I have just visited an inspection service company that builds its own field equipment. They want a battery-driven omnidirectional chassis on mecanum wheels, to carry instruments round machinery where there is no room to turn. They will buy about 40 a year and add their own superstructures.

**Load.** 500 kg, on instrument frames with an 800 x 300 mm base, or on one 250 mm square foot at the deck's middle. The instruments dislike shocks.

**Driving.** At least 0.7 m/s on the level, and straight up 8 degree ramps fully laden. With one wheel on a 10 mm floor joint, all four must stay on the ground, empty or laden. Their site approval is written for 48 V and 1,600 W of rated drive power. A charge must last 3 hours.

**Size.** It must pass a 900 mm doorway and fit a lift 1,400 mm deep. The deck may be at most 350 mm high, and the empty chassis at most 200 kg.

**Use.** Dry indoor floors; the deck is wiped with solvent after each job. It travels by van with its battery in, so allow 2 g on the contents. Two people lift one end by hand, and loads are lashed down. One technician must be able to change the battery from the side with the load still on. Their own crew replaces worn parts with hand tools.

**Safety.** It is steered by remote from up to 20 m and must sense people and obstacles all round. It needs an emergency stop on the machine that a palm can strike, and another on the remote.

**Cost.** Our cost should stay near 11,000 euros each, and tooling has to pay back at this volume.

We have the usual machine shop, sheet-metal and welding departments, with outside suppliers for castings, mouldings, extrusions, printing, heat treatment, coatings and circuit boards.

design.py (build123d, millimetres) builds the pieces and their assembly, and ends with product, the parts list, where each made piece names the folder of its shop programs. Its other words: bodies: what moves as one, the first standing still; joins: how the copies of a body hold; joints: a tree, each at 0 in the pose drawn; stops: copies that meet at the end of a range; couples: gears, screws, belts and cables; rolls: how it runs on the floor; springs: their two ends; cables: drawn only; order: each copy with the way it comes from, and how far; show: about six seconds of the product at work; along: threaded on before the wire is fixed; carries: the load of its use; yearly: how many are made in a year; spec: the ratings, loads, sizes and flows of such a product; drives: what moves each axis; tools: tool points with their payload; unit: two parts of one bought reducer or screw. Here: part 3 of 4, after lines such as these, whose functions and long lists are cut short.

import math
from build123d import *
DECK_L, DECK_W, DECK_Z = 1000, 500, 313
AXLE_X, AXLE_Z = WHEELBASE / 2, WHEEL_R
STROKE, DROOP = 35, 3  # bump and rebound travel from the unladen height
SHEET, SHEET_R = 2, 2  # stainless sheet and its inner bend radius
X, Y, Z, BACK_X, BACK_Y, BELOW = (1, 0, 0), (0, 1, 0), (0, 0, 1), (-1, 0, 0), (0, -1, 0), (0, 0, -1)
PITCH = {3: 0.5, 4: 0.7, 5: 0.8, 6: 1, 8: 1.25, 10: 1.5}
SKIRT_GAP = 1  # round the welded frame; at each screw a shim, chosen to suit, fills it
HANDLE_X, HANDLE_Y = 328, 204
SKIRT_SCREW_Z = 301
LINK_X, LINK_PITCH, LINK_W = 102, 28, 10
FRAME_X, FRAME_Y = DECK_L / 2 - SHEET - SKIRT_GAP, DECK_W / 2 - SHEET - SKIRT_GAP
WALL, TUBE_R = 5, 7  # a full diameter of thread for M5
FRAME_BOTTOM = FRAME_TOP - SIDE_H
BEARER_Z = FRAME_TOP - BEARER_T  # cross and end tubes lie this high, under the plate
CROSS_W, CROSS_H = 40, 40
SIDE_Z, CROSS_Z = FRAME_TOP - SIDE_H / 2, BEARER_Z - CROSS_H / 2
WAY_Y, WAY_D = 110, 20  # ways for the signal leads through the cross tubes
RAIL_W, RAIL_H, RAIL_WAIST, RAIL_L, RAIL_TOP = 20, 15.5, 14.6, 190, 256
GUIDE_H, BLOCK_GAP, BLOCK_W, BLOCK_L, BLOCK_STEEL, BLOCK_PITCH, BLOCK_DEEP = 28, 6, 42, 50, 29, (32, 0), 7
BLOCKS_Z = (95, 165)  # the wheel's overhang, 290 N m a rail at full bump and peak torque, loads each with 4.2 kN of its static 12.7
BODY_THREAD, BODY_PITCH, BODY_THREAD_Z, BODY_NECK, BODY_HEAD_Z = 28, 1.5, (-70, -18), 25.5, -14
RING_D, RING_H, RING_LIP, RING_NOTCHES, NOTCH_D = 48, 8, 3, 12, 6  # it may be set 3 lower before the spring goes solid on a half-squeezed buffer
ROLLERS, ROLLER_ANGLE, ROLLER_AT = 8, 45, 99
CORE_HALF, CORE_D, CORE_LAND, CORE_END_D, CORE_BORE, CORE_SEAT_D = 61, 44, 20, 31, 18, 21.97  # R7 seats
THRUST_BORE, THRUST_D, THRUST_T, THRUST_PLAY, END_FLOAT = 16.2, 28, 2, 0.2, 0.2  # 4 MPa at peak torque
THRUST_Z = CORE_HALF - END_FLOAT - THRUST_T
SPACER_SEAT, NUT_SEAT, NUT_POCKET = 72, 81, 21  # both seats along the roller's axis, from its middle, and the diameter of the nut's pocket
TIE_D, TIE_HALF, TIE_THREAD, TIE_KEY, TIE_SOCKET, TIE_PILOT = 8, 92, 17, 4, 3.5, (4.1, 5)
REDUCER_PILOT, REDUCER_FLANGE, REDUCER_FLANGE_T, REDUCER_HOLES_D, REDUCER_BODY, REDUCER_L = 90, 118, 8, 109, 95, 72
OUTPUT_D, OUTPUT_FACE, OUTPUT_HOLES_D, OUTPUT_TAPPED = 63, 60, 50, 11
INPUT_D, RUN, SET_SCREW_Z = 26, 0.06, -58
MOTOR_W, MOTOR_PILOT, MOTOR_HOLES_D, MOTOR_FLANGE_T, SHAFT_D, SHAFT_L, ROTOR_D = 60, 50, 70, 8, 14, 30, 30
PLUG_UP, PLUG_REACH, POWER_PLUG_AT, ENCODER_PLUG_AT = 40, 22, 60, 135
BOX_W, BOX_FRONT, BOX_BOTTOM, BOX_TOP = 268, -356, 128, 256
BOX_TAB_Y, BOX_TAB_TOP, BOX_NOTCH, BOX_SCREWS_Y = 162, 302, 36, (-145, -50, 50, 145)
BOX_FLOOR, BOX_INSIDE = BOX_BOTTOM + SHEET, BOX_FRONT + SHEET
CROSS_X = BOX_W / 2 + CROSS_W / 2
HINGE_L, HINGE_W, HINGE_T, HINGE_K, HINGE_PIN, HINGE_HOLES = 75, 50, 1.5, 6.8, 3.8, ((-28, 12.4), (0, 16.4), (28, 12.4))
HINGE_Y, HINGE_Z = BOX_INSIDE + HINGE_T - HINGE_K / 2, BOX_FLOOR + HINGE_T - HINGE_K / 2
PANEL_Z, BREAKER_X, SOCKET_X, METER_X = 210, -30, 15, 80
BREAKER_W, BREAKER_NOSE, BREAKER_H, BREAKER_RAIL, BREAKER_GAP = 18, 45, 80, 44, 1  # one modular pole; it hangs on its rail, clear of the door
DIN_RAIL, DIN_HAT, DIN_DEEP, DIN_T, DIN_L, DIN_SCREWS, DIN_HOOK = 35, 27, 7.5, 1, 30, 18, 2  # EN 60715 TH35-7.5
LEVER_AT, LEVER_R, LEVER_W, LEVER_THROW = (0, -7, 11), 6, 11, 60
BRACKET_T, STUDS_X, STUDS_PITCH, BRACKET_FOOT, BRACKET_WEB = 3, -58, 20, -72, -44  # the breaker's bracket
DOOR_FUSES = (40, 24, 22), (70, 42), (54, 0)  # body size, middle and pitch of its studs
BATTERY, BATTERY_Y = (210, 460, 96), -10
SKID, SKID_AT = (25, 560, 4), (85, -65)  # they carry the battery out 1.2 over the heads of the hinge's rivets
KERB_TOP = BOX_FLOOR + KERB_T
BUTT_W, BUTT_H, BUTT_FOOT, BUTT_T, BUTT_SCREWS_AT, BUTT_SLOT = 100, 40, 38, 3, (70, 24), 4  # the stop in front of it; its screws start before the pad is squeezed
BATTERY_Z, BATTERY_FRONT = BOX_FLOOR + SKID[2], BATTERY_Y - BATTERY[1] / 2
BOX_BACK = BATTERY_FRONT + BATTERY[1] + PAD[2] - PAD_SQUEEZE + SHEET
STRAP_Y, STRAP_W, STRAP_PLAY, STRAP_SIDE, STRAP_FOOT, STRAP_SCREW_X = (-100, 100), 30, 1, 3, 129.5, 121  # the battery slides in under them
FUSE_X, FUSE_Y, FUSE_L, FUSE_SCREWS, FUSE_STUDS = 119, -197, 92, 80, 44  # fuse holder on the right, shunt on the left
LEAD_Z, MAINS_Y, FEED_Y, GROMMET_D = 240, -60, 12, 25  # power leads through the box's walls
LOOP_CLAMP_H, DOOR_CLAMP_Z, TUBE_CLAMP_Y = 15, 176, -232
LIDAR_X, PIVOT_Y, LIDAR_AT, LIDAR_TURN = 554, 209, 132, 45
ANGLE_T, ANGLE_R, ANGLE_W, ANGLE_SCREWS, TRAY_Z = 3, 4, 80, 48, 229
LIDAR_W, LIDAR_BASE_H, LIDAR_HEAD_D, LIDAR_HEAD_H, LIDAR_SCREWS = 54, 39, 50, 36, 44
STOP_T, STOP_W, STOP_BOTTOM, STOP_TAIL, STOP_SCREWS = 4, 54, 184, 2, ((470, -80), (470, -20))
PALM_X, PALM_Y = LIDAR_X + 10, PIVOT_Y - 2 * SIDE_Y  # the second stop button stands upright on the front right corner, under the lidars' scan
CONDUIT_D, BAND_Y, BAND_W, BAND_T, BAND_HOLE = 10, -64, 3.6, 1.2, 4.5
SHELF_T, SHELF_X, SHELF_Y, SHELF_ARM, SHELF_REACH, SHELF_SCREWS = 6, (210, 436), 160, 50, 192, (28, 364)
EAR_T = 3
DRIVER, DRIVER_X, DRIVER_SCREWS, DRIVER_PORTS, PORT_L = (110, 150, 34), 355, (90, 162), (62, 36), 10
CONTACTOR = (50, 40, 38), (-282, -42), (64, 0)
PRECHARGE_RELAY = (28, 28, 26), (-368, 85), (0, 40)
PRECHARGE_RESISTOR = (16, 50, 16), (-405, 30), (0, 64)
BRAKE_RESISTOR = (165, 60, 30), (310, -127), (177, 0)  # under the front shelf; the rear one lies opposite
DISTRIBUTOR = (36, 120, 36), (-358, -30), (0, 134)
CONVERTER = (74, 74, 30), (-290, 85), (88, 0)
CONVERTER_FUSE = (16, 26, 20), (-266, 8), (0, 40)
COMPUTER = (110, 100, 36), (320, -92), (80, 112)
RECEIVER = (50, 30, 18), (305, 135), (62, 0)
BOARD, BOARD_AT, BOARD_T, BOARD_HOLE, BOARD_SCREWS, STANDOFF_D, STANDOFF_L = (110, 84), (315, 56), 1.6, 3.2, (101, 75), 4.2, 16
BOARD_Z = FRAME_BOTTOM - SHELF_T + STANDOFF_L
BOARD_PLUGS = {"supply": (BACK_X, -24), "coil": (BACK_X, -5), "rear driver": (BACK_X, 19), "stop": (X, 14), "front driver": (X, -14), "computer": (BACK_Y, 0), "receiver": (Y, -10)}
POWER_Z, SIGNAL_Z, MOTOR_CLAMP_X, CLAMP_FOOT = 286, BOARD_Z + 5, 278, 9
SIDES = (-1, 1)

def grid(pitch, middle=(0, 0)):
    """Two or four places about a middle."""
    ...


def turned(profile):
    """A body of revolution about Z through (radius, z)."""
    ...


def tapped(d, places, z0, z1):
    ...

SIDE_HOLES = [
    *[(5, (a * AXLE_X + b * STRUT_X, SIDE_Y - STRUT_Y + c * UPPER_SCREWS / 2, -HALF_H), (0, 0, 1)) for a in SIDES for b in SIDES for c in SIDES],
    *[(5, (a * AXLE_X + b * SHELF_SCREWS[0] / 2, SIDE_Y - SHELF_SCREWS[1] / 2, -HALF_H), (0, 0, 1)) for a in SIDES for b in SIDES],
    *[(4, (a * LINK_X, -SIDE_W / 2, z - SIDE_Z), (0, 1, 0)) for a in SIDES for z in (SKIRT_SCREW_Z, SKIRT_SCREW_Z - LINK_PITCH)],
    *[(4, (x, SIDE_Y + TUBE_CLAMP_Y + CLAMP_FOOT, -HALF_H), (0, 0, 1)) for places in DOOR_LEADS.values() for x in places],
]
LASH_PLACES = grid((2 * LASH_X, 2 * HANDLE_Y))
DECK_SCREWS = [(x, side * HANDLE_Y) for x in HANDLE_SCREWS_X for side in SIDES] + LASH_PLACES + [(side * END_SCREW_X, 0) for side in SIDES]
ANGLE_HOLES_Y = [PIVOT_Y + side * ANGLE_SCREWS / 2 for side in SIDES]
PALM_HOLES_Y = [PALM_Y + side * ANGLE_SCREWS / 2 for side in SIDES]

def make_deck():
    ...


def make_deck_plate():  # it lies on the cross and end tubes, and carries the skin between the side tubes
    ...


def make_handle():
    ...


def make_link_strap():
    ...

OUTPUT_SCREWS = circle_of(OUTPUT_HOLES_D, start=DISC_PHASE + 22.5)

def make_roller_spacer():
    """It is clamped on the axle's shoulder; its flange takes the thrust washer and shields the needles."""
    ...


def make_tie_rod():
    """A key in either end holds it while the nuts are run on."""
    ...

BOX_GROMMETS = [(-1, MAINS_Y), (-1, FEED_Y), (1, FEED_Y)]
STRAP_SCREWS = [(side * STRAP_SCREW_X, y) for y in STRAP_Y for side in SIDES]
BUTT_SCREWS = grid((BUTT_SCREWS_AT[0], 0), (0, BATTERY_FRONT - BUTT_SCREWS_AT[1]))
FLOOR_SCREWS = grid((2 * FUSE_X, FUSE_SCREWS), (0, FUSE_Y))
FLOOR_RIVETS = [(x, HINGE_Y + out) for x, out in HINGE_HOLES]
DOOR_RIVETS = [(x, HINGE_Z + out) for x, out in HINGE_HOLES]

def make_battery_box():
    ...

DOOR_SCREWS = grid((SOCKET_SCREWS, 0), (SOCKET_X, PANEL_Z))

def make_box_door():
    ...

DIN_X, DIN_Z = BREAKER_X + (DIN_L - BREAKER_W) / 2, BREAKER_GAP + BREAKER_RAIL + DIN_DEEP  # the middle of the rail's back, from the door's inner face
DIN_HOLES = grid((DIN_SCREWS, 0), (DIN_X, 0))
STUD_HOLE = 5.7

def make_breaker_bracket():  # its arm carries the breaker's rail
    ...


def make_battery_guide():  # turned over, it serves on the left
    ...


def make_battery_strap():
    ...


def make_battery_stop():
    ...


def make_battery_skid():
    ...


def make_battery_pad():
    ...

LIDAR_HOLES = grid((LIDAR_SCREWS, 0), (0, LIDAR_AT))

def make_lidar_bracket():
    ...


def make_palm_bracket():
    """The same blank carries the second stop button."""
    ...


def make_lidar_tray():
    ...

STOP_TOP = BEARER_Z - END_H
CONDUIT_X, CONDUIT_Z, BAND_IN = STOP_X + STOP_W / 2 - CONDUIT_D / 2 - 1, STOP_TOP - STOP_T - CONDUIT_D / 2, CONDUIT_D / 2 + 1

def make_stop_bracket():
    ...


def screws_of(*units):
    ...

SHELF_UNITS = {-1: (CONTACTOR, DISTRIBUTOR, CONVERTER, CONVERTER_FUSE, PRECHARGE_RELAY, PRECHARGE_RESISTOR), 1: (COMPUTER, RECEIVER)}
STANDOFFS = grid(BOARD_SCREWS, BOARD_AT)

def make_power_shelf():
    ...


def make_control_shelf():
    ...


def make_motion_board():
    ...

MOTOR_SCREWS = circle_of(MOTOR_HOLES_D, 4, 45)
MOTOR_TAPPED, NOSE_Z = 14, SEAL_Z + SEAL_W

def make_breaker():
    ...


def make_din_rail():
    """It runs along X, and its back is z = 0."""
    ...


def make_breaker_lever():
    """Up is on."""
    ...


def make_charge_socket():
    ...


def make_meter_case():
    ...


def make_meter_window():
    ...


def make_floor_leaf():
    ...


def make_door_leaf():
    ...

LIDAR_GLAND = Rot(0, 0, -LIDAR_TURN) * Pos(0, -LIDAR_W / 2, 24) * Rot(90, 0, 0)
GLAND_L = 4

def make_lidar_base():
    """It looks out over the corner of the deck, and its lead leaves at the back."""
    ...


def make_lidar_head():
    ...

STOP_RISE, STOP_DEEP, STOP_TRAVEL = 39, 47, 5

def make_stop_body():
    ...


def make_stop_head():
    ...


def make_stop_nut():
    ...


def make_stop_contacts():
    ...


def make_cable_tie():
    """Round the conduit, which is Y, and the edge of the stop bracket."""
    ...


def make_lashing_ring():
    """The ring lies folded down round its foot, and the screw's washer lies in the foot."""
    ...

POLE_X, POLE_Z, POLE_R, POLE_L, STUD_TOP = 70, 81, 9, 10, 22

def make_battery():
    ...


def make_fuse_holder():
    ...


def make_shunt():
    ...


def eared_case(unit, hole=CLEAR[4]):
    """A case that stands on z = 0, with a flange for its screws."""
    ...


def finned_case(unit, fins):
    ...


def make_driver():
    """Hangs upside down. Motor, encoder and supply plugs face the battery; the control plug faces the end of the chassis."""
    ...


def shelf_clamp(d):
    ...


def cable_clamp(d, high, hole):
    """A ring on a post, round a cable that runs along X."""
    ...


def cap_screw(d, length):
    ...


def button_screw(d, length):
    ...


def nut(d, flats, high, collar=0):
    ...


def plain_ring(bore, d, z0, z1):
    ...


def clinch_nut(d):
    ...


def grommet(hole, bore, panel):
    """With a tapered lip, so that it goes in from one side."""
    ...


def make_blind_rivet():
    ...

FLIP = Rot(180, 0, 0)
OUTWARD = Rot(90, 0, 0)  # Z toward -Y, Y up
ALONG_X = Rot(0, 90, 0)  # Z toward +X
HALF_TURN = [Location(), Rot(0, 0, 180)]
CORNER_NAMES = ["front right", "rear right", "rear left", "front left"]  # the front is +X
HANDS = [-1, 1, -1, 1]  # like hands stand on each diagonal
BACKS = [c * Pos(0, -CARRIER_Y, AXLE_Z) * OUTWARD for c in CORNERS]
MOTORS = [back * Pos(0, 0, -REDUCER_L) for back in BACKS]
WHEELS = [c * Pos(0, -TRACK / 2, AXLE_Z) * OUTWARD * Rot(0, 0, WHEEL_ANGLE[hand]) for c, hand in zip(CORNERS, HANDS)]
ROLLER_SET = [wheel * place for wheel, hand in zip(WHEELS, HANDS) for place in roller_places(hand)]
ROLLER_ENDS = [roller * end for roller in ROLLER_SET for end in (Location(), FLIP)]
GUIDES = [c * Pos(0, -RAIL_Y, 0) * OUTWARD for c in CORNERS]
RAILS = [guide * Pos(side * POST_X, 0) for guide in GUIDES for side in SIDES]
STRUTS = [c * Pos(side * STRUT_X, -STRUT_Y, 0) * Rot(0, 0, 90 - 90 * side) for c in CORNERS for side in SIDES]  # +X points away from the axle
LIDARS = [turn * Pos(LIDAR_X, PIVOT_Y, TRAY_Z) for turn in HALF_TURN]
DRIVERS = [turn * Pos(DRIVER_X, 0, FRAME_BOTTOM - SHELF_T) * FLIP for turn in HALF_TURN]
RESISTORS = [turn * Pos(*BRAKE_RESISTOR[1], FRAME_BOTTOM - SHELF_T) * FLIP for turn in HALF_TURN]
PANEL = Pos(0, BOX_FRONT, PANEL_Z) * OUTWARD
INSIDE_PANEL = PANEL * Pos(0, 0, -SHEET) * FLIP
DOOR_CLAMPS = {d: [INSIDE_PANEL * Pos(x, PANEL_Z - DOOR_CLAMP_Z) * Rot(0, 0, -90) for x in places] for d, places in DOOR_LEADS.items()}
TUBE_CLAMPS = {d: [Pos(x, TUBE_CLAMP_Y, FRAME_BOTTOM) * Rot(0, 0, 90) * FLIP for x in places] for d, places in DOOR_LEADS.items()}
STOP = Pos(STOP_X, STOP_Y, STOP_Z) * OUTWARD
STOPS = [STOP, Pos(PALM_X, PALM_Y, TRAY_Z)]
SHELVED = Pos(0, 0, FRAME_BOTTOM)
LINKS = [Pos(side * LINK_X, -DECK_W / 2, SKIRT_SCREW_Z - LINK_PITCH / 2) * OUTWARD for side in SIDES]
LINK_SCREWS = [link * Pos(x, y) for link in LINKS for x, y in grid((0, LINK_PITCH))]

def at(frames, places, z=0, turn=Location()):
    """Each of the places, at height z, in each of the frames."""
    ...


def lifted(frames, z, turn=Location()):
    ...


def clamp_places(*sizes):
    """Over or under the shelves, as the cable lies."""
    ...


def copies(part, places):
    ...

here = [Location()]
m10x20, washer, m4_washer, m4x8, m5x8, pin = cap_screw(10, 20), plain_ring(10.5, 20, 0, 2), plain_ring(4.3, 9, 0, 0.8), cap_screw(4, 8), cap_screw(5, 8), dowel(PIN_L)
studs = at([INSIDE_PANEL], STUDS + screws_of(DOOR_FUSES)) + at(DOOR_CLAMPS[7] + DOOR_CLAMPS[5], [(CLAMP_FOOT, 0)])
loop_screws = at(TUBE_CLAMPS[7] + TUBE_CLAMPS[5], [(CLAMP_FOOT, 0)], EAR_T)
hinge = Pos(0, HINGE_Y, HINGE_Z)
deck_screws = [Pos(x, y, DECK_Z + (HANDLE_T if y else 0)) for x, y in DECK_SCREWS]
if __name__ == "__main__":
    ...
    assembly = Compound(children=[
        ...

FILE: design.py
        *copies(plain_ring(THRUST_BORE, THRUST_D, 0, THRUST_T), lifted(ROLLER_ENDS, THRUST_Z)),  # Thrust washer
        *copies(make_roller_spacer(), lifted(ROLLER_ENDS, CORE_HALF)),  # Roller spacer
        *copies(make_tie_rod(), ROLLER_SET),  # Tie rod
        *copies(nut(8, 13, 6.8, 2.4), lifted(ROLLER_ENDS, NUT_SEAT)),  # Axle nut
        *copies(plain_ring(4.1, 8, 0, SKIRT_GAP), lifted(LINK_SCREWS, -SHEET - SKIRT_GAP)),  # Link shim
        *copies(plain_ring(6.1, 12, 0, SKIRT_GAP), at(HALF_TURN, [(FRAME_X, y) for y in ANGLE_HOLES_Y], SKIRT_SCREW_Z, ALONG_X) + at(here, [(FRAME_X, y) for y in PALM_HOLES_Y], SKIRT_SCREW_Z, ALONG_X)),  # Bracket shim
        Pos(0, 0, BEARER_Z) * make_deck_plate(),  # Deck plate-1
        Pos(0, 0, DECK_Z) * make_deck(),  # Deck-1
        *copies(make_handle(), at(here, grid((2 * HANDLE_X, 2 * HANDLE_Y)), DECK_Z)),  # Handle
        *copies(make_lashing_ring(), at(here, LASH_PLACES, DECK_Z)),  # Lashing ring
        *copies(washer, deck_screws),  # Deck washer
        *copies(m10x20, lifted(deck_screws, 2)),  # Deck screw
        make_battery_box(),  # Battery box-1
        *copies(m5x8, at(HALF_TURN, [(BOX_W / 2 - SHEET, y) for y in BOX_SCREWS_Y], CROSS_Z, ALONG_X * FLIP)),  # Box screw
        *copies(clinch_nut(5), at(here, STRAP_SCREWS + BUTT_SCREWS, BOX_BOTTOM, FLIP)),  # Strap nut
        *copies(clinch_nut(4), at(here, FLOOR_SCREWS, BOX_BOTTOM, FLIP)),  # Floor nut
        *copies(grommet(GROMMET_D, 19, SHEET), [Pos(side * BOX_W / 2, y, LEAD_Z) * Rot(0, side * 90, 0) for side, y in BOX_GROMMETS]),  # Box grommet
        *copies(grommet(WAY_D, 15, WALL), [Pos(end * CROSS_X + side * CROSS_W / 2, y, CROSS_Z) * Rot(0, side * 90, 0) for side in SIDES for end in SIDES for y in (-WAY_Y, WAY_Y)]),  # Tube grommet
        *copies(make_battery_skid(), [Pos(side * SKID_AT[0], SKID_AT[1], BOX_FLOOR) for side in SIDES]),  # Battery skid
        *copies(make_battery_guide(), [Pos(0, 0, BOX_FLOOR), Pos(0, 0, KERB_TOP) * Rot(0, 180, 0)]),  # Battery guide
        Pos(0, BOX_BACK - SHEET, BATTERY_Z + BATTERY[2] / 2) * OUTWARD * make_battery_pad(),  # Battery pad-1
        Pos(0, BATTERY_Y, BATTERY_Z) * make_battery(),  # Battery-1
        Pos(0, 0, BOX_FLOOR) * make_battery_stop(),  # Battery stop-1
        *copies(m5x8, at(here, BUTT_SCREWS, BOX_FLOOR + BUTT_T)),  # Battery screw
        *copies(make_battery_strap(), [Pos(0, y, KERB_TOP) for y in STRAP_Y]),  # Battery strap
        *copies(cap_screw(5, 20), at(here, STRAP_SCREWS, KERB_TOP + SHEET)),  # Strap screw
        Pos(FUSE_X, FUSE_Y, KERB_TOP) * make_fuse_holder(),  # Fuse holder-1
        Pos(-FUSE_X, FUSE_Y, KERB_TOP) * make_shunt(),  # Shunt-1
        *copies(cap_screw(4, 20), at(here, FLOOR_SCREWS, KERB_TOP + EAR_T)),  # Floor screw
        make_box_door(),  # Box door-1
        hinge * FLIP * make_floor_leaf(),  # Floor leaf-1
        hinge * OUTWARD * make_door_leaf(),  # Door leaf-1
        *copies(make_blind_rivet(), at([PANEL * Pos(0, -PANEL_Z)], DOOR_RIVETS) + at(here, FLOOR_RIVETS, BOX_FLOOR + HINGE_T)),  # Hinge rivet
        *copies(make_link_strap(), LINKS),  # Link strap
        *copies(cap_screw(4, 12), lifted(LINK_SCREWS, SHEET)),  # Link screw
        PANEL * Pos(BREAKER_X, 0) * make_breaker(),  # Breaker-1
        PANEL * Pos(BREAKER_X, 0) * make_breaker_lever(),  # Breaker lever-1
        INSIDE_PANEL * make_breaker_bracket(),  # Breaker bracket-1

        INSIDE_PANEL * Pos(DIN_X, 0, DIN_Z) * make_din_rail(),  # DIN rail-1
        *copies(cap_screw(4, 6), at([INSIDE_PANEL], DIN_HOLES, DIN_Z - DIN_T, FLIP)),  # DIN rail screw
        *copies(cable_clamp(7, LOOP_CLAMP_H, STUD_HOLE), DOOR_CLAMPS[7] + TUBE_CLAMPS[7]),  # Loop clamp
        *copies(cable_clamp(5, LOOP_CLAMP_H, STUD_HOLE), DOOR_CLAMPS[5] + TUBE_CLAMPS[5]),  # Thin loop clamp
        *copies(m4_washer, loop_screws),  # Loop clamp washer
        *copies(cap_screw(4, 10), lifted(loop_screws, 0.8)),  # Loop clamp screw
        INSIDE_PANEL * Pos(DOOR_FUSES[1]) * eared_case(DOOR_FUSES, STUD_HOLE),  # Door fuses-1
        *copies(turned([(0, 0), (2.75, 0), (2.75, 1), (1.77, 1), (1.77, 2), (2, 2), (2, 9.6), (1.6, 10), (0, 10)]), studs),  # Weld stud
        *copies(m4_washer, lifted(studs, BRACKET_T)),  # Stud washer
        *copies(nut(4, 7, 3.2), lifted(studs, BRACKET_T + 0.8)),  # Stud nut
        PANEL * Pos(SOCKET_X, 0) * make_charge_socket(),  # Charge socket-1
        *copies(clinch_nut(3), at([PANEL * Pos(0, -PANEL_Z)], DOOR_SCREWS, -SHEET, FLIP)),  # Socket nut
        *copies(button_screw(3, 8), at([PANEL * Pos(0, -PANEL_Z)], DOOR_SCREWS, EAR_T)),  # Socket screw
        PANEL * Pos(METER_X, 0) * make_meter_case(),  # Meter case-1
        PANEL * Pos(METER_X, 0) * make_meter_window(),  # Meter window-1
        *copies(make_lidar_bracket(), LIDARS),  # Lidar bracket
        *copies(cap_screw(6, 16), at(HALF_TURN, [(DECK_L / 2 + ANGLE_T, y) for y in ANGLE_HOLES_Y], SKIRT_SCREW_Z, ALONG_X) + at(here, [(DECK_L / 2 + ANGLE_T, y) for y in PALM_HOLES_Y], SKIRT_SCREW_Z, ALONG_X)),  # Bracket screw
        *copies(make_lidar_tray(), LIDARS),  # Lidar tray
        *copies(washer, lifted(LIDARS, SHEET)),  # Pivot washer
        *copies(m10x20, lifted(LIDARS, SHEET + 2)),  # Pivot screw
        *copies(nut(10, 16, 8.4, 3), lifted(LIDARS, -ANGLE_T, FLIP)),  # Pivot nut
        *copies(make_lidar_base(), at(LIDARS, [(0, LIDAR_AT)], SHEET)),  # Lidar base
        *copies(make_lidar_head(), at(LIDARS, [(0, LIDAR_AT)], SHEET + LIDAR_BASE_H)),  # Lidar head
        *copies(cap_screw(3, 6), at(LIDARS, LIDAR_HOLES, 0, FLIP)),  # Lidar screw
        make_stop_bracket(),  # Stop bracket-1
        *copies(cap_screw(5, 10), at(here, STOP_SCREWS, STOP_TOP - STOP_T, FLIP)),  # Stop screw
        Pos(LIDAR_X, PALM_Y, TRAY_Z) * make_palm_bracket(),  # Palm bracket-1
        *copies(make_stop_body(), STOPS),  # Stop body
        *copies(make_stop_head(), STOPS),  # Stop head
        *copies(make_stop_nut(), [stop * Pos(0, 0, SHEET - t) for stop, t in zip(STOPS, (STOP_T, ANGLE_T))]),  # Stop nut
        *copies(make_stop_contacts(), STOPS),  # Stop contacts
        Pos(CONDUIT_X, BAND_Y, CONDUIT_Z) * make_cable_tie(),  # Cable tie-1
        SHELVED * make_control_shelf(),  # Control shelf-1
        SHELVED * make_power_shelf(),  # Power shelf-1
        *copies(cap_screw(5, 12), at(HALF_TURN, grid(SHELF_SCREWS, (AXLE_X, 0)), FRAME_BOTTOM - SHELF_T, FLIP)),  # Shelf screw
        *copies(make_driver(), DRIVERS),  # Motor driver
        *copies(m4x8, at(DRIVERS, grid(DRIVER_SCREWS), EAR_T)),  # Driver screw
        *copies(finned_case(BRAKE_RESISTOR, 6), RESISTORS),  # Brake resistor
        *copies(m4x8, at(RESISTORS, grid(BRAKE_RESISTOR[2]), EAR_T)),  # Resistor screw
        SHELVED * Pos(PRECHARGE_RELAY[1]) * eared_case(PRECHARGE_RELAY),  # Precharge relay-1
        SHELVED * Pos(PRECHARGE_RESISTOR[1]) * eared_case(PRECHARGE_RESISTOR),  # Precharge resistor-1
        SHELVED * Pos(CONTACTOR[1]) * eared_case(CONTACTOR),  # Contactor-1
        SHELVED * Pos(DISTRIBUTOR[1]) * eared_case(DISTRIBUTOR),  # Terminal block-1
        SHELVED * Pos(CONVERTER[1]) * finned_case(CONVERTER, 7),  # Converter-1
        SHELVED * Pos(CONVERTER_FUSE[1]) * eared_case(CONVERTER_FUSE),  # Converter fuse-1
        *copies(m4x8, at([SHELVED], screws_of(*SHELF_UNITS[-1]), EAR_T)),  # Power unit screw
        SHELVED * Pos(COMPUTER[1]) * finned_case(COMPUTER, 10),  # Computer-1
        SHELVED * Pos(RECEIVER[1]) * eared_case(RECEIVER),  # Radio receiver-1
        *copies(m4x8, at([SHELVED], screws_of(*SHELF_UNITS[1]), EAR_T)),  # Control unit screw
        *copies(plain_ring(3, STANDOFF_D, 0, STANDOFF_L), at(here, STANDOFFS, BOARD_Z - STANDOFF_L)),  # Standoff
        Pos(*BOARD_AT, BOARD_Z) * make_motion_board(),  # Motion board-1
        *copies(cap_screw(3, 6), at(here, STANDOFFS, BOARD_Z + BOARD_T)),  # Board screw
        *copies(shelf_clamp(8), clamp_places(8)),  # Motor cable clamp
        *copies(shelf_clamp(6), clamp_places(6)),  # Encoder cable clamp
        *copies(shelf_clamp(7), clamp_places(7)),  # Power cable clamp
        *copies(shelf_clamp(5), clamp_places(5)),  # Signal cable clamp
        *copies(shelf_clamp(CONDUIT_D), clamp_places(CONDUIT_D)),  # Conduit cable clamp
        *copies(m4x8, at(clamp_places(8, 6), [(CLAMP_FOOT, 0)], EAR_T)),  # Lower clamp screw
        *copies(m4x8, at(clamp_places(7, 5, CONDUIT_D), [(CLAMP_FOOT, 0)], EAR_T)),  # Upper clamp screw
    ])


# ================================================================ the product
def names(piece, count, k=0):
    """The k-th lot of so many copies."""
    return [f"{piece}-{k * count + n + 1}" for n in range(count)]


def lot(k, counts):
    return [name for piece, count in counts.items() for name in names(piece, count, k)]


def place_of(frame, point=(0, 0, 0)):
    return [round(v, 4) for v in (frame * Pos(*point)).position]


def way_of(frame, way=(0, 0, 1)):
    return [round(v, 6) for v in (frame * Pos(*way)).position - frame.position]


def put(what, way=None, travel=40, frame=Location()):
    step = {"put": [what] if isinstance(what, str) else what}
    return {**step, "from": way_of(frame, way), "travel": travel} if way else step


def group(name, *steps):
    return {"group": name, "steps": list(steps)}


def made(name, material, finish, **more):
    return {name: {"folder": name.lower().replace(" ", "_"), "material": material, "finish": finish, **more}}


def bought(what, finish, *pieces):
    return {name: {"bought": what, "finish": finish} for name in pieces}


def unit(name, what, material, finish, grams, **more):
    return {name: {"bought": what, "material": material, "finish": finish, "grams": grams, **more}}


def wall_threads(holes, wall):
    return [{"male": False, "d": d, "pitch": PITCH[d], "from": list(place), "to": [p + w * wall for p, w in zip(place, way)]} for d, place, way in holes]


def male(d, pitch, z0, z1):
    return {"male": True, "d": d, "pitch": pitch, "from": [0, 0, z0], "to": [0, 0, z1]}


S235, ALU, INOX, FREE_CUTTING = "mild steel S235", "aluminium 6061-T6", "stainless steel 304", "free-cutting steel 11SMnPb30"
BLACK, ANODISED, BLACKENED, BRIGHT, ZINC = "black paint", "black anodised", "blackened steel", "stainless steel", "zinc steel"
REDUCER = "planetary wheel drive reducer size 90, flange output on two taper roller bearings, 50:1, 130 N m, wheel load 5 kN, tilting moment 600 N m"
MOTOR = "servo motor 48 V 400 W, 3000 rpm, 1.27 N m, with 24 V brake and 1024-line encoder"
GUIDE = "profile rail 20, low, 190 long, with two short carriages, each 7.2 kN, static 12.7 kN"
DAMPER = "coil-over shock absorber 170 x 38 without its spring, oil-damped 0.9 N s/mm, rubber-bushed eyes 8 x 24, with bump and rebound buffers"
NEEDLE_BEARING = "drawn cup needle bearing HK1616, 16 x 22 x 16"
STOP_BUTTON = "emergency stop button 22 mm, 40 mm head, twist release, 2 NC"
LIDAR, HINGE = "planar lidar 270 degrees, 24 V 4 W, Ethernet", "stainless butt hinge 75 x 50 x 1.5 for rivets"
BREAKER, METER = "DC circuit breaker, one pole, 63 A 80 V, for a 35 mm rail, rear terminals", "panel meter 100 V 100 A, 48 x 29, snap-in"
CLAMP_KINDS = {"Motor": 8, "Encoder": 6, "Power": 7, "Signal": 5, "Conduit": CONDUIT_D}

PIECES = {
    **made("Side tube", S235, BLACK, threads=wall_threads(SIDE_HOLES, WALL)), **made("Cross tube", S235, BLACK), **made("End tube", S235, BLACK),
    **made("Tapped cap", S235, BLACK), **made("Thread bush", S235, BLACK),
    **made("Guide frame", ALU, ANODISED), **made("Carrier plate", ALU, ANODISED), **made("Spring", "spring steel", BLACK),
    **made("Upper fork", ALU, ANODISED), **made("Lower fork", ALU, ANODISED), **made("Lower fork mirrored", ALU, ANODISED),
    **made("Output adapter", "steel C45", BLACKENED), **made("Hub", ALU, ANODISED), **made("Drive disc", "steel C45", BLACKENED),
    **made("Outer plate left", ALU, ANODISED), **made("Outer plate right", ALU, ANODISED), **made("Inner plate left", ALU, ANODISED), **made("Inner plate right", ALU, ANODISED),
    **made("Roller tread", "TPU", "#3b8fc2 plastic"),
    **made("Roller core", ALU, "aluminium"), **made("Roller axle", "case-hardening steel 16MnCr5", "ground steel"), **made("Roller spacer", FREE_CUTTING, ZINC),
    **made("Tie rod", "steel C45", ZINC, threads=[male(TIE_D, PITCH[8], end * (TIE_HALF - TIE_THREAD), end * TIE_HALF) for end in SIDES]),
    **made("Deck", INOX, BRIGHT), **made("Handle", INOX, BRIGHT), **made("Battery box", INOX, BRIGHT), **made("Box door", INOX, BRIGHT), **made("Link strap", INOX, BRIGHT),
    **made("Battery strap", INOX, BRIGHT), **made("Breaker bracket", INOX, BRIGHT), **made("Lidar bracket", INOX, BRIGHT), **made("Lidar tray", INOX, BRIGHT),
    **made("Stop bracket", INOX, BRIGHT), **made("Palm bracket", INOX, BRIGHT), **made("Control shelf", ALU, ANODISED), **made("Power shelf", ALU, ANODISED), **made("Motion board", "FR4", "green plastic"),
    **made("Battery stop", INOX, BRIGHT), **made("Battery skid", "ABS", "black plastic"), **made("Battery pad", "foam", "black rubber"),
    **made("Battery guide", "acetal (POM)", "black plastic"), **made("Deck plate", ALU, "aluminium"),
    **unit("Rail", GUIDE, "bearing steel", "ground steel", 395),
    **unit("Guide block", GUIDE, "bearing steel", "ground steel", 150, threads=tapped(5, grid(BLOCK_PITCH), GUIDE_H, GUIDE_H - BLOCK_DEEP)),
    **unit("Strut body", DAMPER, "steel", BLACKENED, 200, threads=[male(BODY_THREAD, BODY_PITCH, *BODY_THREAD_Z)]),
    **unit("Preload ring", DAMPER, "steel", BLACKENED, 70, threads=[{**male(BODY_THREAD, BODY_PITCH, -RING_LIP, RING_H), "male": False}]),
    **unit("Strut rod", DAMPER, "steel", "chrome", 85), **unit("Strut eye", DAMPER, "steel", BLACKENED, 170),
    **unit("Buffer", DAMPER, "rubber NBR", "black rubber", 5), **unit("Rebound buffer", DAMPER, "rubber NBR", "black rubber", 0.5),
    **unit("Needle cup", NEEDLE_BEARING, "case-hardened sheet steel", "bright steel", 8.8), **unit("Needles", NEEDLE_BEARING, "bearing steel 100Cr6 needles in a steel cage", "bright steel", 7.2),
    **unit("Thrust washer", "oil-filled sintered bronze thrust washer 16 x 28 x 2", "sintered bronze", "bronze", 5.5),
    **unit("DIN rail", "top-hat rail EN 60715 TH35-7.5, 30 long", "steel", ZINC, 10),
    **unit("Reducer case", REDUCER, "steel", BLACK, 2750, threads=tapped(5, MOTOR_SCREWS, -REDUCER_L, MOTOR_TAPPED - REDUCER_L)),
    **unit("Reducer output", REDUCER, "steel", "bright steel", 1300, threads=tapped(6, OUTPUT_SCREWS, OUTPUT_FACE, OUTPUT_FACE - OUTPUT_TAPPED)),
    **unit("Reducer input", REDUCER, "steel", "bright steel", 160, threads=wall_threads([(5, (INPUT_D / 2, 0, SET_SCREW_Z), BACK_X)], (INPUT_D - SHAFT_D) / 2)),
    **unit("Reducer bearing", REDUCER, "bearing steel", "ground steel", 190),
    **unit("Reducer seal", REDUCER, "rubber NBR", "black rubber", 15),
    **unit("Motor stator", MOTOR, "aluminium", BLACK, 950), **unit("Motor rotor", MOTOR, "steel", "bright steel", 420),
    **unit("Motor brake", MOTOR, "steel", BLACK, 400), **unit("Motor encoder", MOTOR, "pa6", "black plastic", 90),
    **unit("Motor key", "parallel key DIN6885 A 5 x 5 x 20, steel C45", "steel C45", "bright steel", 3.7),
    **unit("Battery", "LiFePO4 battery pack 51.2 V 30 Ah with BMS protection, thermistor and a front handle", "steel", "blue paint", 14000),
    **unit("Fuse holder", "bolt-down fuse 100 A 80 V in its holder", "pa6", "black plastic", 70), **unit("Shunt", "meter shunt 100 A 75 mV on its base", "brass", "brass", 90),
    **unit("Breaker", BREAKER, "pa6", "white plastic", 110), **unit("Breaker lever", BREAKER, "pa6", "red plastic", 2),
    **unit("Charge socket", "charging socket 60 V 10 A with sprung cap", "pa6", "black plastic", 22),
    **unit("Meter case", METER, "ABS", "black plastic", 18), **unit("Meter window", METER, "acrylic", "#2a1f6e plastic", 2),
    **unit("Floor leaf", HINGE, INOX, BRIGHT, 34), **unit("Door leaf", HINGE, INOX, BRIGHT, 25),
    **unit("Hinge rivet", "blind rivet 3.2 x 8, dome, stainless, grip 3 to 5", INOX, BRIGHT, 0.9, set=True),
    **unit("Weld stud", "weld stud M4 x 10, ISO 13918 PT, stainless", INOX, BRIGHT, 0.9, threads=[male(4, PITCH[4], 2, 10)]),
    **unit("Box grommet", "push-in grommet with tapered lip, hole 25, bore 19, panel 2", "rubber", "black rubber", 3),
    **unit("Tube grommet", "push-in grommet with tapered lip, hole 20, bore 15, panel 5", "rubber", "black rubber", 3),
    **unit("Lidar base", LIDAR, "aluminium", "#1f6fb2 paint", 190, threads=tapped(3, grid((LIDAR_SCREWS, 0)), 0, 6)), **unit("Lidar head", LIDAR, "PC", "black plastic", 60),
    **unit("Stop body", STOP_BUTTON, "pa6", "black plastic", 14, threads=[male(22, 1.5, -13, -0.5)]), **unit("Stop head", STOP_BUTTON, "pa6", "red plastic", 14),
    **unit("Stop nut", STOP_BUTTON, "pa6", "grey plastic", 4, threads=[{**male(22, 1.5, -SHEET - 6, -SHEET), "male": False}]), **unit("Stop contacts", STOP_BUTTON, "pa6", "grey plastic", 28),
    **unit("Cable tie", "cable tie 3.6 x 100, nylon", "pa6", "white plastic", 0.5, flexible=True),
    **unit("Motor driver", "two-channel servo driver 48 V, 2 x 15 A (30 A peak), CAN with a 120 ohm terminator, with brake outputs and a braking chopper", "aluminium", BLACK, 620),
    **unit("Brake resistor", "braking resistor 8 ohm 200 W in an aluminium case, with thermal switch", "aluminium", ANODISED, 480),
    **unit("Precharge relay", "DC relay 10 A 80 V, coil 24 V 1 W", "pa6", "black plastic", 35), **unit("Precharge resistor", "resistor 10 ohm 50 W in an aluminium case", "aluminium", "aluminium", 35),
    **unit("Contactor", "DC contactor 100 A 80 V, coil 24 V 4 W, with a mirror contact", "pa6", "black plastic", 190), **unit("Terminal block", "distribution terminal block 125 A with two 40 A 80 V fuses and a negative bar", "pa6", "grey plastic", 210),
    **unit("Converter", "DC converter 48 V to 24 V 6 A", "aluminium", "aluminium", 300), **unit("Computer", "fanless computer 24 V 20 W with CAN, gyro and two powered Ethernet ports", "aluminium", "dark grey paint", 520),
    **unit("Door fuses", "two-way blade fuse holder 80 V, with fuses 15 A and 1 A, and terminals for the returns", "pa6", "black plastic", 30), **unit("Converter fuse", "blade fuse 5 A 80 V in its holder", "pa6", "black plastic", 12),
    **{name: entry for kind, d in CLAMP_KINDS.items() for name, entry in unit(f"{kind} cable clamp", f"screw-down standoff cable clamp for a {d} mm cable, nylon", "pa6", "black plastic", 2).items()},
    **{name: entry for kind, d in (("Loop", 7), ("Thin loop", 5)) for name, entry in unit(f"{kind} clamp", f"standoff cable clamp for a {d} mm cable, for a stud or screw, nylon", "pa6", "black plastic", 2).items()},
    **unit("Link shim", "shim washer DIN 988 4 x 8 x 1", INOX, BRIGHT, 0.3), **unit("Bracket shim", "shim washer DIN 988 6 x 12 x 1", INOX, BRIGHT, 0.7),
    **unit("Radio receiver", "radio remote receiver 2.4 GHz, 5 V", "ABS", "black plastic", 20),
    **unit("Lashing ring", "folding lashing ring for one M10 screw, stainless, rated 400 daN in any direction", INOX, BRIGHT, 110),
    **bought("ISO2338 6x20", "steel", "Drive dowel", "End pin"), **bought("ISO2338 6x12", "steel", "Guide dowel", "Upper fork dowel", "Lower fork dowel", "Plate dowel"),
    **bought("ISO4026 M5x5", BLACKENED, "Set screw"), **bought("ISO4762 M4x6", ZINC, "DIN rail screw"), **bought("ISO4762 M4x10", ZINC, "Loop clamp screw"),
    **bought("ISO4762 M4x20", ZINC, "Floor screw"), **bought("ISO4762 M5x20", BRIGHT, "Strap screw"),
    **bought("ISO4762 M3x6", BRIGHT, "Lidar screw", "Board screw"), **bought("ISO7380 M3x8", BRIGHT, "Socket screw"),
    **bought("ISO4762 M4x8", ZINC, "Resistor screw", "Driver screw", "Power unit screw", "Control unit screw", "Lower clamp screw", "Upper clamp screw"), **bought("ISO4762 M4x12", BRIGHT, "Link screw"),
    **bought("ISO4762 M5x8", BRIGHT, "Box screw", "Battery screw"), **bought("ISO4762 M5x10", BRIGHT, "Stop screw"), **bought("ISO4762 M5x12", BLACKENED, "Block screw", "Shelf screw"),
    **bought("ISO4762 M5x16", BLACKENED, "Rail screw", "Upper fork screw"), **bought("ISO4762 M5x20", BLACKENED, "Reducer screw", "Motor screw"),
    **bought("ISO4762 M6x16", BRIGHT, "Bracket screw"), **bought("ISO4762 M6x16", BLACKENED, "Lower fork screw"),
    **bought("ISO4762 M6x20", BLACKENED, "Hub screw", "Adapter screw"), **bought("ISO4762 M6x70", BLACKENED, "Disc screw"),
    **bought("ISO7380 M8x45", BLACKENED, "Upper pin"), **bought("ISO4762 M8x45", BLACKENED, "Lower pin"),
    **bought("ISO4762 M10x35", BLACKENED, "Guide screw"), **bought("ISO7089 M10", BLACKENED, "Guide washer"), **bought("ISO7040 M8", BRIGHT, "Axle nut"),
    **bought("ISO4762 M10x20", BRIGHT, "Deck screw", "Pivot screw"), **bought("ISO7089 M10", BRIGHT, "Deck washer", "Pivot washer"), **bought("ISO7040 M10", BRIGHT, "Pivot nut"),
    **bought("ISO7089 M4", BRIGHT, "Stud washer", "Loop clamp washer"), **bought("ISO4032 M4", BRIGHT, "Stud nut"), **bought("STANDOFF M3x16", ZINC, "Standoff"),
    # The clinch nuts are of the hardened kind for stainless sheet (type SP, for sheet to 90 HRB).
    **{name: {"bought": f"CLINCH M{d}", "material": "hardened stainless steel", "finish": BRIGHT} for name, d in (("Strap nut", 5), ("Floor nut", 4), ("Socket nut", 3))},
}

ON_CARRIER = {"Carrier plate": 1, "Guide block": 4, "Block screw": 8, "Lower fork": 1, "Lower fork mirrored": 1, "Lower fork dowel": 2, "Lower fork screw": 12, "Lower pin": 2,
              "Strut eye": 2, "Strut rod": 2, "Buffer": 2, "Rebound buffer": 2,
              "Reducer case": 1, "Reducer bearing": 2, "Reducer seal": 1, "Reducer screw": 8, "Motor stator": 1, "Motor brake": 1, "Motor encoder": 1, "Motor screw": 4}
ON_ROTOR = {"Motor rotor": 1, "Motor key": 1, "Reducer input": 1, "Set screw": 1}
ON_WHEEL = {"Hub": 1, "Reducer output": 1, "Output adapter": 1, "Adapter screw": 8, "Drive dowel": 1, "Plate dowel": 2, "Hub screw": 16, "Drive disc": 1, "Disc screw": 8,
            "Roller axle": ROLLERS, "Tie rod": ROLLERS, "Needles": 2 * ROLLERS, "Roller spacer": 2 * ROLLERS, "Axle nut": 2 * ROLLERS}
ON_ROLLER = {"Roller tread": 1, "Roller core": 1, "Needle cup": 2, "Thrust washer": 2}
ON_LIDAR = {"Lidar tray": 1, "Lidar base": 1, "Lidar head": 1, "Lidar screw": 2}
ON_DOOR = {"Box door": 1, "Door leaf": 1, "Hinge rivet": 3, "Breaker": 1, "Breaker bracket": 1, "DIN rail": 1, "DIN rail screw": 2, "Door fuses": 1, "Weld stud": 7, "Stud washer": 7, "Stud nut": 7,
           "Loop clamp": 2, "Thin loop clamp": 1, "Charge socket": 1, "Socket nut": 2, "Socket screw": 2, "Meter case": 1, "Meter window": 1}
LIDAR_NAMES, LIDAR_SWING = ["front lidar", "rear lidar"], [-192, 13]  # each tray folds round against the deck's end
DOOR_OPEN, LINK_TURNS = 166, 18  # the open door hangs down from its hinge, under the battery's way out
BATTERY_OUT, BUTT_TURNS, BUTT_OUT, BUTT_RISE = 590, 8, 140, 10  # unscrewed, the stop is lifted out by hand, under the handle and over the hinge


def plates(k):
    return [f"{side} plate {'right' if HANDS[k] > 0 else 'left'}-{k // 2 + 1}" for side in ("Outer", "Inner")]


bodies, joints = {"frame": names("Side tube", 2)}, []
for k, corner in enumerate(CORNER_NAMES):
    bodies |= {f"{corner} carrier": lot(k, ON_CARRIER), f"{corner} wheel": lot(k, ON_WHEEL) + plates(k), f"{corner} rotor": lot(k, ON_ROTOR)}
    joints += [{"name": f"{corner} suspension", "type": "slide", "on": "frame", "moves": f"{corner} carrier", "at": place_of(RAILS[2 * k], (0, sum(BLOCKS_Z) / 2, RAIL_H)), "axis": Z, "range": [-DROOP, STROKE]},
               {"name": f"{corner} wheel", "type": "hinge", "on": f"{corner} carrier", "moves": f"{corner} wheel", "at": place_of(BACKS[k]), "axis": Y},
               {"name": f"{corner} rotor", "type": "hinge", "on": f"{corner} carrier", "moves": f"{corner} rotor", "at": place_of(MOTORS[k]), "axis": Y}]
for n, roller in enumerate(ROLLER_SET):
    bodies[f"roller {n + 1}"] = lot(n, ON_ROLLER)
    joints.append({"name": f"roller {n + 1}", "type": "hinge", "on": f"{CORNER_NAMES[n // ROLLERS]} wheel", "moves": f"roller {n + 1}", "at": place_of(roller), "axis": way_of(roller)})
for k, name in enumerate(LIDAR_NAMES):
    bodies[name] = lot(k, ON_LIDAR)
    joints.append({"name": f"{name} swivel", "type": "hinge", "on": "frame", "moves": name, "at": place_of(LIDARS[k]), "axis": Z, "range": LIDAR_SWING, "holds_by": [f"Lidar tray-{k + 1}", f"Lidar bracket-{k + 1}"]})
released = {}
for k, link in enumerate(LINKS):
    unscrewed = {f"link screw {n}": 360 * LINK_TURNS for n in (2 * k + 1, 2 * k + 2)}
    for name, place in zip(unscrewed, LINK_SCREWS[2 * k:]):
        bodies[name] = [f"Link screw-{name[-1]}"]
        joints.append({"name": name, "type": "screw", "on": "frame", "moves": name, "at": place_of(place), "axis": BACK_Y, "pitch": PITCH[4], "range": [0, 360 * LINK_TURNS], "comes_out": True})
    name = f"link strap {k + 1}"
    bodies[name] = [f"Link strap-{k + 1}"]
    joints.append({"name": name, "type": "slide", "on": "frame", "moves": name, "at": place_of(link), "axis": BACK_Y, "range": [0, LINK_W], "comes_out": True, "after": unscrewed})
    released |= {**unscrewed, name: LINK_W}
bodies |= {"door": lot(0, ON_DOOR), "breaker lever": ["Breaker lever-1"], "stop button": ["Stop head-1"], "palm button": ["Stop head-2"]}
joints += [{"name": "door", "type": "hinge", "on": "frame", "moves": "door", "at": [0, HINGE_Y, HINGE_Z], "axis": X, "range": [0, DOOR_OPEN], "after": released, "holds_by": "hand"},
           {"name": "breaker lever", "type": "hinge", "on": "door", "moves": "breaker lever", "at": place_of(PANEL * Pos(BREAKER_X, 0), LEVER_AT), "axis": X, "range": [0, LEVER_THROW],
            "holds_by": ["Breaker lever-1", "Breaker-1"]},
           {"name": "stop button", "type": "slide", "on": "frame", "moves": "stop button", "at": place_of(STOP, (0, 0, STOP_RISE)), "axis": Y, "range": [0, STOP_TRAVEL], "holds_by": ["Stop head-1", "Stop body-1"]},
           {"name": "palm button", "type": "slide", "on": "frame", "moves": "palm button", "at": place_of(STOPS[1], (0, 0, STOP_RISE)), "axis": BELOW, "range": [0, STOP_TRAVEL], "holds_by": ["Stop head-2", "Stop body-2"]}]
# The battery is changed over the open door, with its leads and its stop taken off.
opened = {**released, "door": DOOR_OPEN}
for n, (x, y) in enumerate(BUTT_SCREWS, 1):
    bodies[f"battery screw {n}"] = [f"Battery screw-{n}"]
    joints.append({"name": f"battery screw {n}", "type": "screw", "on": "frame", "moves": f"battery screw {n}", "at": [x, y, BOX_FLOOR], "axis": Z, "pitch": PITCH[5], "range": [0, 360 * BUTT_TURNS],
                   "comes_out": True, "after": opened})
opened = {**opened, **{f"battery screw {n}": 360 * BUTT_TURNS for n in (1, 2)}}
bodies |= {"battery stop": ["Battery stop-1"], "battery": ["Battery-1"]}
joints += [{"name": "battery stop", "type": "slide", "on": "frame", "moves": "battery stop", "at": [0, BATTERY_FRONT, BOX_FLOOR], "axis": way_of(Rot(-BUTT_RISE, 0, 0), BACK_Y), "range": [0, BUTT_OUT],
            "comes_out": True, "after": opened, "holds_by": "hand"},
           {"name": "battery", "type": "slide", "on": "frame", "moves": "battery", "at": [0, BATTERY_Y, BATTERY_Z], "axis": BACK_Y, "range": [0, BATTERY_OUT], "comes_out": True,
            "after": {**opened, "battery stop": BUTT_OUT}}]

# Every screw without a lock nut in the wheels, drives, guides and struts goes in with medium thread locker; it is not listed as glue
joins = [
    # MIG fillet welds; those under the deck are ground flush. The grooves round the bushes of guide screws and lashing rings are filled and dressed flush, and the guide screws take 45 N m.
    *[[tube, side, "weld"] for tube in names("Cross tube", 2) + names("End tube", 2) for side in names("Side tube", 2)],
    *[[f"Tapped cap-{k + 1}", f"Side tube-{side}", "weld"] for k, side in enumerate((2, 1, 1, 2))],
    *[[f"Thread bush-{len(DECK_SCREWS) + n + 1}", f"Side tube-{1 + n // 8}", "weld"] for n in range(16)],
    *[[bush, f"Side tube-{1 + (y > 0)}" if y else f"End tube-{1 + (x < 0)}", "weld"] for bush, (x, y) in zip(names("Thread bush", len(DECK_SCREWS)), DECK_SCREWS)],
    *[[stud, "Box door-1", "weld"] for stud in names("Weld stud", 7)],  # capacitor discharge
    *[[f"Roller tread-{n + 1}", f"Roller core-{n + 1}", "overmould"] for n in range(len(ROLLER_SET))],
    *[[ring, f"Roller core-{n + 1}", "press"] for n in range(len(ROLLER_SET)) for ring in names("Needle cup", 2, n)],
    *[[ring, f"Roller axle-{n + 1}", "press"] for n in range(len(ROLLER_SET)) for ring in names("Roller spacer", 2, n)],
    *[[f"Drive dowel-{k + 1}", f"Output adapter-{k + 1}", "press"] for k in range(4)],
    *[[pin, f"Guide frame-{k + 1}", "press"] for k in range(4) for pin in lot(k, {"Guide dowel": 2, "End pin": 2})],
    *[[pin, f"Hub-{k + 1}", "press"] for k in range(4) for pin in names("Plate dowel", 2, k)], *[[f"Upper fork dowel-{n}", f"Upper fork-{n}", "press"] for n in range(1, 9)],
    *[[pin, f"{piece}-{k + 1}", "press"] for k in range(4) for pin, piece in zip(names("Lower fork dowel", 2, k), ("Lower fork mirrored", "Lower fork"))],
    *[[clinch, "Battery box-1", "press"] for clinch in lot(0, {"Strap nut": 6, "Floor nut": 4})], *[[clinch, "Box door-1", "press"] for clinch in names("Socket nut", 2)],
    *[[stuck, "Battery box-1", "glue"] for stuck in lot(0, {"Battery skid": 2, "Battery pad": 1})],
    *[[shim, "Side tube-1", "glue"] for shim in names("Link shim", 4)], *[[shim, f"Tapped cap-{k + 1}", "glue"] for k in range(3) for shim in names("Bracket shim", 2, k)],
    *[[standoff, "Control shelf-1", "press"] for standoff in names("Standoff", 4)],
    ["Cable tie-1", "Stop bracket-1", "tie"], ["Meter case-1", "Box door-1", "snap"], *[[ring, "Battery box-1", "snap"] for ring in names("Box grommet", 3)],
    *[[ring, f"Cross tube-{2 - n // 2 % 2}", "snap"] for n, ring in enumerate(names("Tube grommet", 8))],
]


def roller_steps(n):
    """The tread is formed round the core in its mould."""
    frame, ends = ROLLER_SET[n], ((2 * n + 1, Z), (2 * n + 2, BELOW))
    return group(f"roller {n + 1}", put(f"Roller core-{n + 1}"), {"put": [f"Roller tread-{n + 1}"], "in_place": "poured"},
                 *[put([f"Needle cup-{e}", f"Needles-{e}"], way, 25, frame) for e, way in ends], put(f"Roller axle-{n + 1}", Z, 140, frame),
                 *[put(f"{piece}-{e}", way, 15, frame) for e, way in ends for piece in ("Thrust washer", "Roller spacer")])


def wheel_steps(k):
    """The inner plate stays slack on its spigot and dowel until the rollers are in."""
    frame, (outer, inner), own = WHEELS[k], plates(k), range(k * ROLLERS, (k + 1) * ROLLERS)
    return [*[roller_steps(n) for n in own],
            group(f"wheel {k + 1}", put(f"Hub-{k + 1}"), put(f"Plate dowel-{2 * k + 1}", Z, 15, frame), put(f"Plate dowel-{2 * k + 2}", BELOW, 15, frame),
                  put(outer, Z, 10, frame), put(names("Hub screw", 8, 2 * k), Z, 30, frame), put(inner, BELOW, 10, frame),
                  *[step for n in own for step in (put(f"@roller {n + 1}", X, 70, ROLLER_SET[n]), put(f"Tie rod-{n + 1}", Z, 190, ROLLER_SET[n]))],
                  put(names("Hub screw", 8, 2 * k + 1), BELOW, 30, frame), *[put(f"Axle nut-{e + 1}", Z, 25, ROLLER_ENDS[e]) for n in own for e in (2 * n, 2 * n + 1)])]


def guide_steps(k):
    """On the bench each rail is screwed down against its shoulder, and its blocks are run on from the top, down to the end pin."""
    frame, n, blocks = GUIDES[k], k + 1, names("Guide block", 4, k)
    return [group(f"guide {n}", put(f"Guide frame-{n}"), put(names("Guide dowel", 2, k), Z, 15), put(names("End pin", 2, k), Z, 20, frame), put(names("Rail", 2, k), Z, 20, frame),
                  put(names("Rail screw", 6, k), Z, 30, frame), put(blocks[0::2], Z, 200), put(blocks[1::2], Z, 130)),
            put(f"@guide {n}", BELOW, 20), put(names("Guide washer", 4, k), BELOW, 10), put(names("Guide screw", 4, k), BELOW, 45)]


def strut_steps(n):
    return [group(f"fork {n}", put(f"Upper fork-{n}"), put(f"Upper fork dowel-{n}", Z, 15)), put(f"@fork {n}", BELOW, 20), put(names("Upper fork screw", 2, n - 1), BELOW, 25),
            group(f"strut {n}", put(lot(n - 1, {"Strut body": 1, "Strut rod": 1, "Strut eye": 1, "Buffer": 1, "Rebound buffer": 1})), put(f"Spring-{n}", Z, 170), put(f"Preload ring-{n}", Z, 75)),
            put(f"@strut {n}", BELOW, 30), put(f"Upper pin-{n}", X, 50, STRUTS[n - 1])]


def corner_steps(k):
    back, n, struts = BACKS[k], k + 1, (2 * k + 1, 2 * k + 2)
    return [*[group(f"lower fork {s}", put(f"{piece}-{n}"), put(f"Lower fork dowel-{s}", Z, 15, back)) for s, piece in zip(struts, ("Lower fork mirrored", "Lower fork"))],
            group(f"motor {n}", put(lot(k, {"Motor stator": 1, "Motor rotor": 1, "Motor brake": 1, "Motor encoder": 1})), put(f"Motor key-{n}", Z, 10)),
            group(f"carrier {n}", put(f"Carrier plate-{n}"), *[put(f"@lower fork {s}", BELOW, 20, back) for s in struts], put(names("Lower fork screw", 12, k), Z, 30, back),
                  put(lot(k, {"Reducer case": 1, "Reducer bearing": 2, "Reducer seal": 1, "Reducer input": 1, "Reducer output": 1}), BELOW, 70, back),
                  put(names("Reducer screw", 8, k), BELOW, 30, back), put(f"@motor {n}", BELOW, 40, back), put(names("Motor screw", 4, k), BELOW, 30, back), put(f"Set screw-{n}", X, 30, back),
                  put(f"Output adapter-{n}", Z, 20, back), put(names("Adapter screw", 8, k), Z, 70, back), put(f"Drive dowel-{n}", Z, 20, back)),
            put(f"@carrier {n}", Z, 260, back), put(names("Block screw", 8, k), Z, 25, back),
            *[put(f"Lower pin-{s}", X, 50, STRUTS[s - 1]) for s in struts]]


def lidar_steps(k):
    frame, n = LIDARS[k], k + 1
    return [group(f"lidar {n}", put(f"Lidar tray-{n}"), put([f"Lidar base-{n}", f"Lidar head-{n}"], Z, 45), put(names("Lidar screw", 2, k), BELOW, 12)),
            put(f"Lidar bracket-{n}", X, 20, frame), put(names("Bracket screw", 2, k), X, 20, frame), put(f"@lidar {n}", Z, 20),
            put(f"Pivot washer-{n}", Z, 10), put(f"Pivot screw-{n}", Z, 30), put(f"Pivot nut-{n}", BELOW, 20)]


order = [
    put("Side tube-1"), put(names("Cross tube", 2) + names("End tube", 2), Y, 20), put("Side tube-2", Y, 20),
    put(["Tapped cap-1", "Tapped cap-3"], X, 10), put(["Tapped cap-2", "Tapped cap-4"], BACK_X, 10), put(names("Thread bush", 14), Z, 20), put(names("Thread bush", 30)[14:], BELOW, 20),
    put(names("Tube grommet", 4, 0), BACK_X, 12), put(names("Tube grommet", 4, 1), X, 12),
    *[step for k in range(4) for step in guide_steps(k)],
    put(["Loop clamp-3", "Loop clamp-4", "Thin loop clamp-2"], BELOW, 20), put(names("Loop clamp washer", 3), BELOW, 10), put(names("Loop clamp screw", 3), BELOW, 15),

    group("control shelf", put("Control shelf-1"), put(names("Standoff", 4), BELOW, 15), put(["Motor driver-1", "Brake resistor-1"], BELOW, 20), put(lot(0, {"Driver screw": 4, "Resistor screw": 2}), BELOW, 15),
          put(["Computer-1", "Radio receiver-1", "Motion board-1"], Z, 20), put(names("Control unit screw", 6) + names("Board screw", 4), Z, 15)),
    group("power shelf", put("Power shelf-1"), put(["Motor driver-2", "Brake resistor-2"], BELOW, 20), put(lot(1, {"Driver screw": 4, "Resistor screw": 2}), BELOW, 15),
          put(["Contactor-1", "Terminal block-1", "Converter-1", "Converter fuse-1", "Precharge relay-1", "Precharge resistor-1"], Z, 20), put(names("Power unit screw", 12), Z, 15)),
    put("@control shelf", BELOW, 250), put("@power shelf", BELOW, 250), put(names("Shelf screw", 8), BELOW, 20),
    put(lot(0, {"Motor cable clamp": 4, "Encoder cable clamp": 4}), BELOW, 20), put(names("Lower clamp screw", 8), BELOW, 15),
    put(lot(0, {"Power cable clamp": 4, "Signal cable clamp": 9, "Conduit cable clamp": 1}), Z, 20), put(names("Upper clamp screw", 14), Z, 15),
    group("stop", put("Stop bracket-1"), put(["Stop body-1", "Stop head-1"], BACK_Y, 20), put("Stop nut-1", Y, 15), put("Stop contacts-1", Y, 15)),
    put("@stop", BELOW, 20), put(names("Stop screw", 2), BELOW, 15), {"put": ["Cable tie-1"], "in_place": "tied"},
    *[step for n in range(1, 9) for step in strut_steps(n)],
    *[step for k in range(4) for step in corner_steps(k)],
    group("box", put("Battery box-1"), put(lot(0, {"Strap nut": 6, "Floor nut": 4}), BELOW, 10), put(names("Box grommet", 2), BACK_X, 12), put("Box grommet-3", X, 12),
          put(lot(0, {"Battery skid": 2, "Battery guide": 2}), Z, 190), put(["Fuse holder-1", "Shunt-1"], Z, 130), put(names("Floor screw", 4), Z, 25), put("Battery pad-1", BACK_Y, 20),
          put(names("Battery strap", 2), Z, 190), put(names("Strap screw", 4), Z, 25)),
    put("@box", BELOW, 260), put(names("Box screw", 4, 0), BACK_X, 20), put(names("Box screw", 4, 1), X, 20),
    *[step for k in range(4) for step in (*wheel_steps(k), put(f"@wheel {k + 1}", Z, 90, WHEELS[k]), put(f"Drive disc-{k + 1}", Z, 20, WHEELS[k]), put(names("Disc screw", 8, k), Z, 80, WHEELS[k]))],
    put(names("Link shim", 4), BACK_Y, 10), put(names("Bracket shim", 2, 0) + names("Bracket shim", 2, 2), X, 10), put(names("Bracket shim", 2, 1), BACK_X, 10),
    put("Deck plate-1", Z, 20), put("Deck-1", Z, 35), put(names("Handle", 4) + names("Lashing ring", 4), Z, 20), put(names("Deck washer", 14), Z, 10), put(names("Deck screw", 14), Z, 30),
    put("Battery-1", BACK_Y, BATTERY_OUT), put("Battery stop-1", BACK_Y, BUTT_OUT), put(names("Battery screw", 2), Z, 15),
    put(["Floor leaf-1", "Door leaf-1"], Z, 20), put(names("Hinge rivet", 3, 1), Z, 15),
    group("breaker", put("Breaker bracket-1"), put("DIN rail-1", BACK_Y, 15), put(names("DIN rail screw", 2), BACK_Y, 15), put(["Breaker-1", "Breaker lever-1"], X, 40)),
    group("door", put("Box door-1"), put(lot(0, {"Weld stud": 7, "Socket nut": 2}), Y, 10), put("@breaker", Y, 30),
          put(lot(0, {"Door fuses": 1, "Loop clamp": 2, "Thin loop clamp": 1}), Y, 20), put(names("Stud washer", 7), Y, 15), put(names("Stud nut", 7), Y, 15),
          put("Charge socket-1", BACK_Y, 30), put(names("Socket screw", 2), BACK_Y, 12), put(["Meter case-1", "Meter window-1"], BACK_Y, 30)),
    put("@door", BACK_Y, 120), put(names("Hinge rivet", 3, 0), BACK_Y, 15), put(names("Link strap", 2), BACK_Y, 10), put(names("Link screw", 4), BACK_Y, 20),
    *lidar_steps(0), *lidar_steps(1),
    group("palm stop", put("Palm bracket-1"), put(["Stop body-2", "Stop head-2"], Z, 20), put("Stop nut-2", BELOW, 15), put("Stop contacts-2", BELOW, 15)),
    put("@palm stop", X, 20), put(names("Bracket screw", 2, 2), X, 20),
]


def lead(d, finish, *corners, sweep=4, on="frame"):
    """A cable on one body along straight legs, with each corner rounded by sweep diameters, or as far as its legs allow."""
    points = [Vector(c) for c in corners]
    legs = [b - a for a, b in zip(points, points[1:])]
    need = [0, *[sweep * d * math.tan(math.radians(a.get_angle(b)) / 2) for a, b in zip(legs, legs[1:])], 0]
    share = [min(1, leg.length / (a + b or 1)) for leg, a, b in zip(legs, need, need[1:])]
    need = [0, *[n * min(a, b) for n, a, b in zip(need[1:-1], share, share[1:])], 0]
    through = [(points[0], legs[0].normalized())]
    for start, leg, a, b in zip(points, legs, need, need[1:]):
        for along in (a, leg.length - b):
            spot = start + leg.normalized() * along
            if (spot - through[-1][0]).length > d / 2:
                through.append((spot, leg.normalized()))
    through[-1] = (points[-1], legs[-1].normalized())
    return {"d": d, "finish": finish, "through": [[on, [round(v, 2) for v in spot], [round(v, 4) for v in way]] for spot, way in through]}


def spliced(*runs):
    """One cable, which hangs free between its runs."""
    return {**runs[0], "through": [point for run in runs for point in run["through"]]}


def slack_loop(k, d, plug_at, port_y):
    """From a motor's plug round toward the battery, through its clamp and into its driver. At full bump the loop is still six diameters across."""
    x, y, _ = place_of(MOTORS[k], (0, 0, -plug_at))
    end, side = math.copysign(1, x), math.copysign(1, y)
    return spliced(lead(d, SHEATH, *[(x - end * (PLUG_REACH + out), y, AXLE_Z + PLUG_UP) for out in (0, 23)], on=f"{CORNER_NAMES[k]} carrier"),
                   lead(d, SHEATH, (end * (MOTOR_CLAMP_X - 3), side * port_y, LEAD_Z), (end * PORT_X, side * port_y, LEAD_Z)))


def door_loop(d, x, on_door, on_frame):
    """From the door through its clamp, the fold and the clamp under the side tube. The fold lies free and only bends: it is 310 long, of which the open door takes 235."""
    colour, middle = RED if d > 5 else SHEATH, LOOP_Z - 2 * FOLD_R
    fold = [(x, DOOR_Y + FOLD_R, FOLD_Z), (x, FOLD_Y[1], FOLD_Z), (x, FOLD_Y[1], middle), (x, FOLD_Y[0], middle), (x, FOLD_Y[0], LOOP_Z)]
    return spliced(lead(d, colour, *on_door, (x, DOOR_Y, DOOR_CLAMP_Z), sweep=3.2, on="door"), lead(d, colour, *fold, *on_frame, sweep=FOLD_R / d))


def face_of(case, axis, side):
    """Where a side of a unit on the shelves lies."""
    return case[1][axis] + side * case[0][axis] / 2


def lidar_lead(k, *corners):
    return lead(5, SHEATH, *[place_of(LIDARS[k] * Pos(0, LIDAR_AT, SHEET) * LIDAR_GLAND, (0, 0, GLAND_L + out)) for out in (0, 14)], *corners, sweep=6, on=LIDAR_NAMES[k])


def board_plug(name, out=0):
    (x, y, _), along = BOARD_PLUGS[name]
    return (BOARD_AT[0] + (x * (BOARD[0] / 2 + out) if x else along), BOARD_AT[1] + (y * (BOARD[1] / 2 + out) if y else along), SIGNAL_Z)


SHEATH, RED, BLUE = "black rubber", "red plastic", "blue plastic"
POLE_Y, POLES_Z, STUDS_Z = BATTERY_FRONT - POLE_L / 2, BATTERY_Z + POLE_Z, KERB_TOP + STUD_TOP
FRONT_STUD, REAR_STUD = FUSE_Y - FUSE_STUDS / 2, FUSE_Y + FUSE_STUDS / 2
LUG_Y, LOWER_TERMINAL = BOX_INSIDE + BREAKER_GAP + BREAKER_RAIL + 11.5, 2 * PANEL_Z - LEAD_Z
SOCKET_BACK, METER_BACK = BOX_FRONT + 22, BOX_FRONT + 20
FUSES_X, FUSES_Y, FUSES_Z = DOOR_FUSES[1][0], BOX_INSIDE + DOOR_FUSES[0][2], PANEL_Z - DOOR_FUSES[1][1]
